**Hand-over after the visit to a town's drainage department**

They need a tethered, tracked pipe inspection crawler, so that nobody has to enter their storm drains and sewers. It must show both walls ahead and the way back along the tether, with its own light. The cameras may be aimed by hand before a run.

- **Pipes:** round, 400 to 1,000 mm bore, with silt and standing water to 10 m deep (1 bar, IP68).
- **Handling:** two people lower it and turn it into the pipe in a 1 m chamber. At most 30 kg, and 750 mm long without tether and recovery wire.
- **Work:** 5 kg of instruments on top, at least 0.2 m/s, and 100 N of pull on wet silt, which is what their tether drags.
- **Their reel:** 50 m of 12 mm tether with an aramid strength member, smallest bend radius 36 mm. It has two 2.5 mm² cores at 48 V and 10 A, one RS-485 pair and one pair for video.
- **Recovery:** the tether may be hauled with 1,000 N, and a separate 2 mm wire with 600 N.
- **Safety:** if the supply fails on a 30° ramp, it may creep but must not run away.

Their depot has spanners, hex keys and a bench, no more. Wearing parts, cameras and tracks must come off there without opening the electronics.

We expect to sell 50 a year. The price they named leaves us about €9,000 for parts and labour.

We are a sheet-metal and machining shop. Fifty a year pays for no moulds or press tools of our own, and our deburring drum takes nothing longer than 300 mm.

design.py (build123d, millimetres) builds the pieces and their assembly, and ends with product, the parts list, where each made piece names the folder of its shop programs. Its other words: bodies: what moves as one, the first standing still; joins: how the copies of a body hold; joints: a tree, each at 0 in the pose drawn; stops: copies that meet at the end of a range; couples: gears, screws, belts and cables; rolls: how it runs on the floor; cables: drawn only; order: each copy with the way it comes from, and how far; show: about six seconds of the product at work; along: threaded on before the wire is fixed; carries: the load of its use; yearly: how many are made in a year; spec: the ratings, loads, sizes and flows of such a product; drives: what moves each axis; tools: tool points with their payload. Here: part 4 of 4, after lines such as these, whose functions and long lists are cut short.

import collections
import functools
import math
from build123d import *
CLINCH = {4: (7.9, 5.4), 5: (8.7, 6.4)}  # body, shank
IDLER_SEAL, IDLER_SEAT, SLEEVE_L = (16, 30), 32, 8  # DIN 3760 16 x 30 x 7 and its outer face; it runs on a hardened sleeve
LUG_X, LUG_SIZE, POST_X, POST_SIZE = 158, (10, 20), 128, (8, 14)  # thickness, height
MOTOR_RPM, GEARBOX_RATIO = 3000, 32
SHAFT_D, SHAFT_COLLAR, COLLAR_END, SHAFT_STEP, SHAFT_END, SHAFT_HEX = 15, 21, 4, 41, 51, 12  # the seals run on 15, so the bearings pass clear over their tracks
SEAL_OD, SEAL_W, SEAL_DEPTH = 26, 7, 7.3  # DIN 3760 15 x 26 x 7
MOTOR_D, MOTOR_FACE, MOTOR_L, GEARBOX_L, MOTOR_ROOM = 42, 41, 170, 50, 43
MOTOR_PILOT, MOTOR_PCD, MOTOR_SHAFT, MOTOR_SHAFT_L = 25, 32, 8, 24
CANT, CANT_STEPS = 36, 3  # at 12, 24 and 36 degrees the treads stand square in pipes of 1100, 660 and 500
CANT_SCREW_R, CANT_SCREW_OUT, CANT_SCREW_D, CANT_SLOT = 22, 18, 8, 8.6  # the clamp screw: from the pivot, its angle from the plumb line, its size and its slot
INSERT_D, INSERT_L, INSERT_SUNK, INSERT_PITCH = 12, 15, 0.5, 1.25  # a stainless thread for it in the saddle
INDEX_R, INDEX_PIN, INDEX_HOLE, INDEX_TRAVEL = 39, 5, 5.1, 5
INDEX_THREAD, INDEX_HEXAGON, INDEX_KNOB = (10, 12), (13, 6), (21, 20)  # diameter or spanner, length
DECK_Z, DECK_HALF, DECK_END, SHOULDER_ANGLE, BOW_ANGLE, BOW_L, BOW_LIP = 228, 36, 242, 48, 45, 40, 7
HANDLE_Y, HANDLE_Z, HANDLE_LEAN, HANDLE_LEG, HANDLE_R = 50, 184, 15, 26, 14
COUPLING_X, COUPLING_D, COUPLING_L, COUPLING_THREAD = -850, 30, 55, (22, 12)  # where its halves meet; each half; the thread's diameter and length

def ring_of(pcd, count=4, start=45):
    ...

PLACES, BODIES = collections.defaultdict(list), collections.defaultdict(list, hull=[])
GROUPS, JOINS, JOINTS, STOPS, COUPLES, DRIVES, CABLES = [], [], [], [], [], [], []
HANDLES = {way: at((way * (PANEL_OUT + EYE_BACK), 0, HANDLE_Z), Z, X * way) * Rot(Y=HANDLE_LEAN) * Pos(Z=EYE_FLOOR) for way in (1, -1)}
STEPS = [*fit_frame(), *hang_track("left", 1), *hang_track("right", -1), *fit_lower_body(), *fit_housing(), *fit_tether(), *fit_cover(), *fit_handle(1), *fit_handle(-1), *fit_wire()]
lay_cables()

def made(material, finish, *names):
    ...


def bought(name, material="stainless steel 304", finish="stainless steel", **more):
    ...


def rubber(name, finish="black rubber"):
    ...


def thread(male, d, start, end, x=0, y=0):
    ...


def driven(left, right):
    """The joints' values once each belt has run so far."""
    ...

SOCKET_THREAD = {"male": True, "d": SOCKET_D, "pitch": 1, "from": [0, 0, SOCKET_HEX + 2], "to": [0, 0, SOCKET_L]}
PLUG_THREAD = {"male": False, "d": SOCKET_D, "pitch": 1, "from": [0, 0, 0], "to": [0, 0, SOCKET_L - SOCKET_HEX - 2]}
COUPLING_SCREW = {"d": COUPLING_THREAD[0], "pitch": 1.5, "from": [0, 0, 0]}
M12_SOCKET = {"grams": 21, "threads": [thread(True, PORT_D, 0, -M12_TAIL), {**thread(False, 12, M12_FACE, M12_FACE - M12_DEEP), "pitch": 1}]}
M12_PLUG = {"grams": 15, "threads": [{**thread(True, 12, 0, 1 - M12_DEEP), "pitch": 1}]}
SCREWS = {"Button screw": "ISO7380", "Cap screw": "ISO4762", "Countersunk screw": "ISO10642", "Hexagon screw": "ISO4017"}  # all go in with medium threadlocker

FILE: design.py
GEAR_MOTOR = f"brushless gear motor 42 x {MOTOR_L}, 48 V 100 W {MOTOR_RPM} rpm, Hall sensors at 120 degrees, 8-pole header, {GEARBOX_RATIO}:1 planetary gearbox, keyed shaft"
CONNECTOR = "watertight connector M16, 6 poles, 60 V 10 A"
TETHER_COUPLING = "watertight cable coupling M22, stainless, 6 poles, 60 V 10 A, with strength member termination, 2 kN"
PLUNGER = "index plunger M10x1, short thread, pin 5, travel 5, with rest position, stainless"
LIP_SEAL = "rotary shaft seal {} x {} x 7, pressure type, 5 bar, nbr, stainless spring"

product = {
    "name": "Tracked pipe inspection crawler",
    "yearly": 50,
    "pieces": {
        **made("stainless steel 304", "stainless steel", "Outer plate left", "Outer plate right", "Inner plate left", "Inner plate right", "Roller axle", "Spacer", "Fork bar", "Sprocket hub",
               "Idler axle", "Fork plate", "Tension post", "Arm shim", "Ballast plate", "Lower body", "Front panel", "Rear panel", "Cover", "Handle", "Handle eye", "Tether anchor", "Pod bracket"),
        **made("stainless steel 420", "stainless steel", "Output shaft", "Seal sleeve"),
        **made("aluminium 6061-T6", "aluminium", "Sprocket", "Idler", "Axle flange", "Idler drum", "Pod body", "Pod bezel", "Pod cap"),
        **made("aluminium 6061-T6", "black anodised", "Gear head", "Motor mount", "Motor can", "Seal carrier", "Track arm", "Saddle", "Housing", "Housing lid", "Light barrier"),
        **made("acetal (POM)", "black plastic", "Roller", "Rear roller", "Belt slide"),
        **made("stainless steel 304", "black paint", "Spine"),
        "Tension lug": {"folder": "tension_lug", "material": "brass C360", "finish": "nickel-plated", "threads": [thread(False, 6, LUG_SIZE[0] / 2, -LUG_SIZE[0] / 2)]},
        **made("FR4", "green", "Controller board"),
        "Belt": bought("endless corded rubber track 96 x 18.85 x 73, with two guide ribs", "rubber", "black rubber"),
        "Gear motor": bought(GEAR_MOTOR, "steel", "blackened steel", grams=1300, threads=[thread(False, 4, 0, -8, x, y) for x, y in ring_of(MOTOR_PCD)]),
        "Gear motor shaft": bought(GEAR_MOTOR, "steel", "steel", grams=14),
        "Motor plug": bought("crimp plug Micro-Fit 3.0, 2 x 4 poles, latching, 250 V, 6 A", "PA6", "black plastic", grams=2),
        "Bevel pinion": bought("bevel gear module 1.5, 16 teeth, 1:2, case-hardened, bore 8 with keyway, hub ground to 15", "case-hardening steel 16MnCr5", "steel"),
        "Bevel wheel": bought("bevel gear module 1.5, 32 teeth, 1:2, case-hardened, bore 17 with keyway", "case-hardening steel 16MnCr5", "steel"),
        "Wheel key": bought("parallel key DIN 6885 A 5 x 5 x 12", "steel C45", "steel"),
        "Pinion key": bought("parallel key DIN 6885 A 3 x 3 x 16", "steel C45", "steel"),
        "Shim ring": bought("shim ring 22 x 30 x 0.5, steel, DIN 988", "steel DC01", "steel"),
        "Pinion shim": bought("shim ring 20 x 28 x 0.5, steel, DIN 988", "steel DC01", "steel"),
        **{f"Bearing {size} {ring}": {"bought": f"BEARING {size}"} for size in (6902, 6903) for ring in ("inner", "outer")},
        **{f"Bearing 6001 {ring}": bought("BEARING 6001 C3", "stainless steel 420") for ring in ("inner", "outer")},
        "Pivot bush": bought("plastic sleeve bush 8 x 10 x 8", "acetal (POM)", "dark grey plastic"),
        "Thread insert": bought("solid threaded insert M8, outside M12 x 1.5, 15 long, stainless",
                                threads=[thread(True, INSERT_D, 0, -INSERT_L), {**thread(False, CANT_SCREW_D, 0, -INSERT_L), "pitch": INSERT_PITCH}]),
        "Lip seal": bought(LIP_SEAL.format(SHAFT_D, SEAL_OD), "rubber", "black rubber", grams=5.5),
        "Idler seal": bought(LIP_SEAL.format(*IDLER_SEAL), "rubber", "black rubber", grams=7.8),
        "Shaft O-ring": rubber("ORING 15x1.5"),
        "Carrier O-ring": rubber("ORING 50x2"),
        "Mount O-ring": rubber("ORING 42x2"),
        "Can O-ring": rubber("ORING 48x2"),
        "Cap O-ring": rubber("ORING 25x1.5"),
        "Window O-ring": rubber("ORING 23x2.5"),
        "Lid seal": rubber("O-ring 175 x 3, nbr"),
        "Thermal pad": bought("self-adhesive thermal gap pad 10 x 50 x 1, 3 W/mK", "silicone", "grey rubber"),
        "Brake resistor": bought("thick-film power resistor 33 ohm, 50 W, TO-220, isolated tab", "copper", "black plastic", grams=2),
        "Leak probe": bought("self-adhesive water sensing strip 10 x 36, two leads", "FR4", "green"),
        "Camera": bought("colour camera insert 28 mm with locating peg, 4-pole header and ring of 8 white lamps, 12 V 3 W", "aluminium", "black plastic", grams=30),
        "Camera plug": bought("crimp plug JST PH, 4 poles, 100 V, 2 A", "PA6", "white plastic", grams=0.3),
        "Window": bought("toughened glass ring 27.5 x 14 x 3", "glass", "clear"),
        "Lens window": bought("glass disc 12 x 2, anti-reflection coated", "glass", "clear"),
        "Lens seal": bought("self-adhesive black foam ring 11 x 14 x 1.5", "foam", "black rubber"),
        "Gland M12": bought("brass cable gland M12 x 1.5, cable 3 to 6.5 mm, IP68", "brass", "nickel-plated", grams=15, threads=[thread(True, 12, 0, -6)]),
        "Gland M16": bought("brass cable gland M16 x 1.5, cable 5 to 9 mm, IP68", "brass", "nickel-plated", grams=24, threads=[thread(True, 16, 0, -6)]),
        "Track grommet": bought("push-in grommet, hole 20, bore 15, 3 mm panel", "rubber", "black rubber", flexible=True),
        "Cover grommet": bought("push-in grommet, hole 20, bore 15, 1.5 mm panel", "TPE", "white plastic", flexible=True),
        "Cable clip": bought("nylon P-clip 7 mm, 10 wide, M4, black", "PA6", "black plastic", grams=0.7),
        "Keel edging": bought("rubber edge channel for 2 mm sheet, cut to length", "rubber", "black rubber"),
        "Drive socket": bought("circular connector M12 Y, 4 + 4 pins, panel, front mount, 50 V, 6 A, IP68", "brass", "nickel-plated", **M12_SOCKET),
        "Drive plug": bought("moulded cable plug M12 Y, 4 + 4 pins, straight, on an open-ended lead, 50 V, 6 A, IP68", "brass", "black plastic", **M12_PLUG),
        "Pod socket": bought("circular connector M12 A, 4 pins, panel, front mount, 250 V, 4 A, IP68", "brass", "nickel-plated", **M12_SOCKET),
        "Pod plug": bought("moulded cable plug M12 A, 4 pins, straight, on an open-ended lead, 250 V, 4 A, IP68", "brass", "black plastic", **M12_PLUG),
        "Tether socket": bought(f"{CONNECTOR}, bulkhead socket", "brass", "nickel-plated", grams=45, threads=[thread(True, 16, 0, -10), SOCKET_THREAD]),
        "Tether plug": bought(f"{CONNECTOR}, moulded plug", "brass", "black plastic", grams=40, threads=[PLUG_THREAD]),
        "Anchor resin": bought("two-part epoxy socketing resin", "epoxy", "black plastic", grams=3),
        "Coupling plug": bought(f"{TETHER_COUPLING}, plug", grams=110, threads=[{**COUPLING_SCREW, "male": True, "to": [0, 0, -COUPLING_THREAD[1]]}]),
        "Coupling socket": bought(f"{TETHER_COUPLING}, socket", grams=100, threads=[{**COUPLING_SCREW, "male": False, "to": [0, 0, COUPLING_THREAD[1]]}]),
        "Bend restrictor": bought("moulded polyurethane bend relief boot for 12 mm cable, 21 x 70, Shore 90 A", "TPU", "black plastic"),
        "Spiral wrap": bought("spiral cable wrap 12 x 16", "TPU", "black plastic"),
        "Spiral guard": bought("spiral cable guard 16 x 28", "TPU", "black plastic"),
        "Snap hook": bought("snap hook DIN 5299 C 80 x 8"),
        "Ferrule": bought("wire rope ferrule EN 13411-3 for 2 mm, stainless"),
        "Test plug": bought("screw plug DIN908 M8x1, stainless, hexagon socket 4", threads=[thread(True, 8, 0, -8)]),
        "Test seal": bought("bonded seal M8, 8.7 x 14 x 1, stainless and nitrile"),
        "Pivot screw": bought("shoulder screw 8 x 20, M6, ISO 7379, stainless", threads=[thread(True, 6, -2.6, -11)]),
        "Index body": bought(PLUNGER, grams=10, threads=[thread(True, INDEX_THREAD[0], 0, -INDEX_THREAD[1])]),
        "Index pin": bought(PLUNGER, finish="black plastic", grams=10),
        "Tension screw": bought("ISO4017 M6x80"),
        "Inner tension screw": bought("ISO4017 M6x45"),
        "Thin nut": bought("ISO4035 M6"),
        "Dome nut": bought("DIN1587 M6"),
        **{f"Clinch nut M{d}": bought(f"CLINCH M{d}", "stainless steel 420") for d in CLINCH},  # hardened, to bite into 304
        **{f"Washer M{d}": bought(f"ISO7089 M{d}") for d in (3, 4, 6, 8)},
        "Large washer M6": bought("large washer ISO 7093 M6"),
        "Large washer M5": bought("large washer ISO 7093 M5"),
        "Cover standoff": bought("STANDOFF M4x6", "stainless steel 420"),
        **{name: bought(name.replace(kind, standard)) for name in PLACES for kind, standard in SCREWS.items() if name.startswith(kind)},
    },
    "bodies": dict(BODIES),
    "joins": JOINS,
    "joints": JOINTS[::-1],
    "stops": STOPS,
    "couples": COUPLES,
    "drives": DRIVES,
    "rolls": {"along": [1, 0, 0], "wheels": []},
    "tools": [{"on": "Cover-1", "at": [0, 0, DECK_Z], "payload_kg": 5}],
    # Supply: 48 V, 10 A from the surface box, behind its fuse and latching stop button, by two 2.5 mm2 cores of the tether, its coupling and its socket; two 18 AWG tails a pole reach J1, and F1 (8 A) fuses the board.
    # Rails: the link, 48 V through the blocking diodes D2 and D3, 5.2 A rated and 7.4 A peak for the 100 V motor bridges. Ahead of them: 12 V, 0.25 A from U1 for commutators, Hall sensors and relays;
    # 12 V, 0.25 A for each pod from U13 to U15; 3.3 V, 0.1 A from U2 for the logic.
    # Left and right motors, 2.6 A rated and limited to 3.7 A, with their Hall sensors: commutators U4 and U5, a six-transistor bridge each, J2 and J3, the drive sockets, one 7 mm cable each, the motor plugs.
    # U12 holds each shunt's peak, which is the winding's current at any duty; the controller eases a motor that runs above 2.6 A, and stops one that stalls for 2 s.
    # Downhill each bridge brakes its own motor by pulses of a short, and so keeps its speed; a chopper burns what comes back, 46 W at most on 30 degrees, in the brake resistor and holds the link under 50 V.
    # The stop button takes the 12 V away whatever the motors generate, and relays K1 and K2 short them. On a slope of 30 degrees the robot then creeps at about 10 mm/s and hangs on its tether;
    # hauled out, it skids on its tracks, and the motors raise no voltage.
    # Cameras and their lamps: J4 to J6, the pod sockets, one 5 mm lead each, the camera plugs; buffer U10, video switch U7 and lamp switch Q1. RS-485 (U6, behind the TVS array D6 at J1) and balanced video (U11) have a twisted pair each in the tether.
    # Tilt (U8) and housing pressure (U9) sit on the board; the leak probes plug into J7 and J9. The controller drops RUN, and with it the relays, when the tether's data stops.
    # The tether is 50 m long and the recovery wire as long; both are drawn only as far as they lie by the robot
    "cables": CABLES,
    "order": [*GROUPS, *STEPS],
    "show": [{"light": True, "seconds": 0.4},
             {"move": driven(350, 350), "seconds": 1.5},
             {"move": driven(450, 250), "seconds": 1},
             {"move": {"left index": INDEX_TRAVEL, "right index": INDEX_TRAVEL}, "seconds": 0.2},
             {"move": {"left cant": CANT, "right cant": CANT}, "seconds": 1},  # set by hand, with the clamp screws eased
             {"move": {"left cant": 0, "right cant": 0}, "seconds": 0.8},
             {"move": {"left index": 0, "right index": 0}, "seconds": 0.2},
             {"move": driven(100, -100), "seconds": 1.5}],
    "carries": [{"on": ["Cover-1"], "newtons": 50}],
    "spec": {"grams": 29700,
             "volts": 48, "watts": 260, "ip": 68,
             "loads": [{"on": "Tether anchor-1", "newtons": 1000, "way": [-1, 0, 0]},
                       {"on": "Handle-2", "newtons": 600, "way": [-1, 0, 0], "at": list((HANDLES[-1] * Pos(Z=HANDLE_LEG + HANDLE_R)).position)},
                       {"in": "Housing-1", "bar": 1}]},  # the leak test's pressure; in use the same acts from outside
}
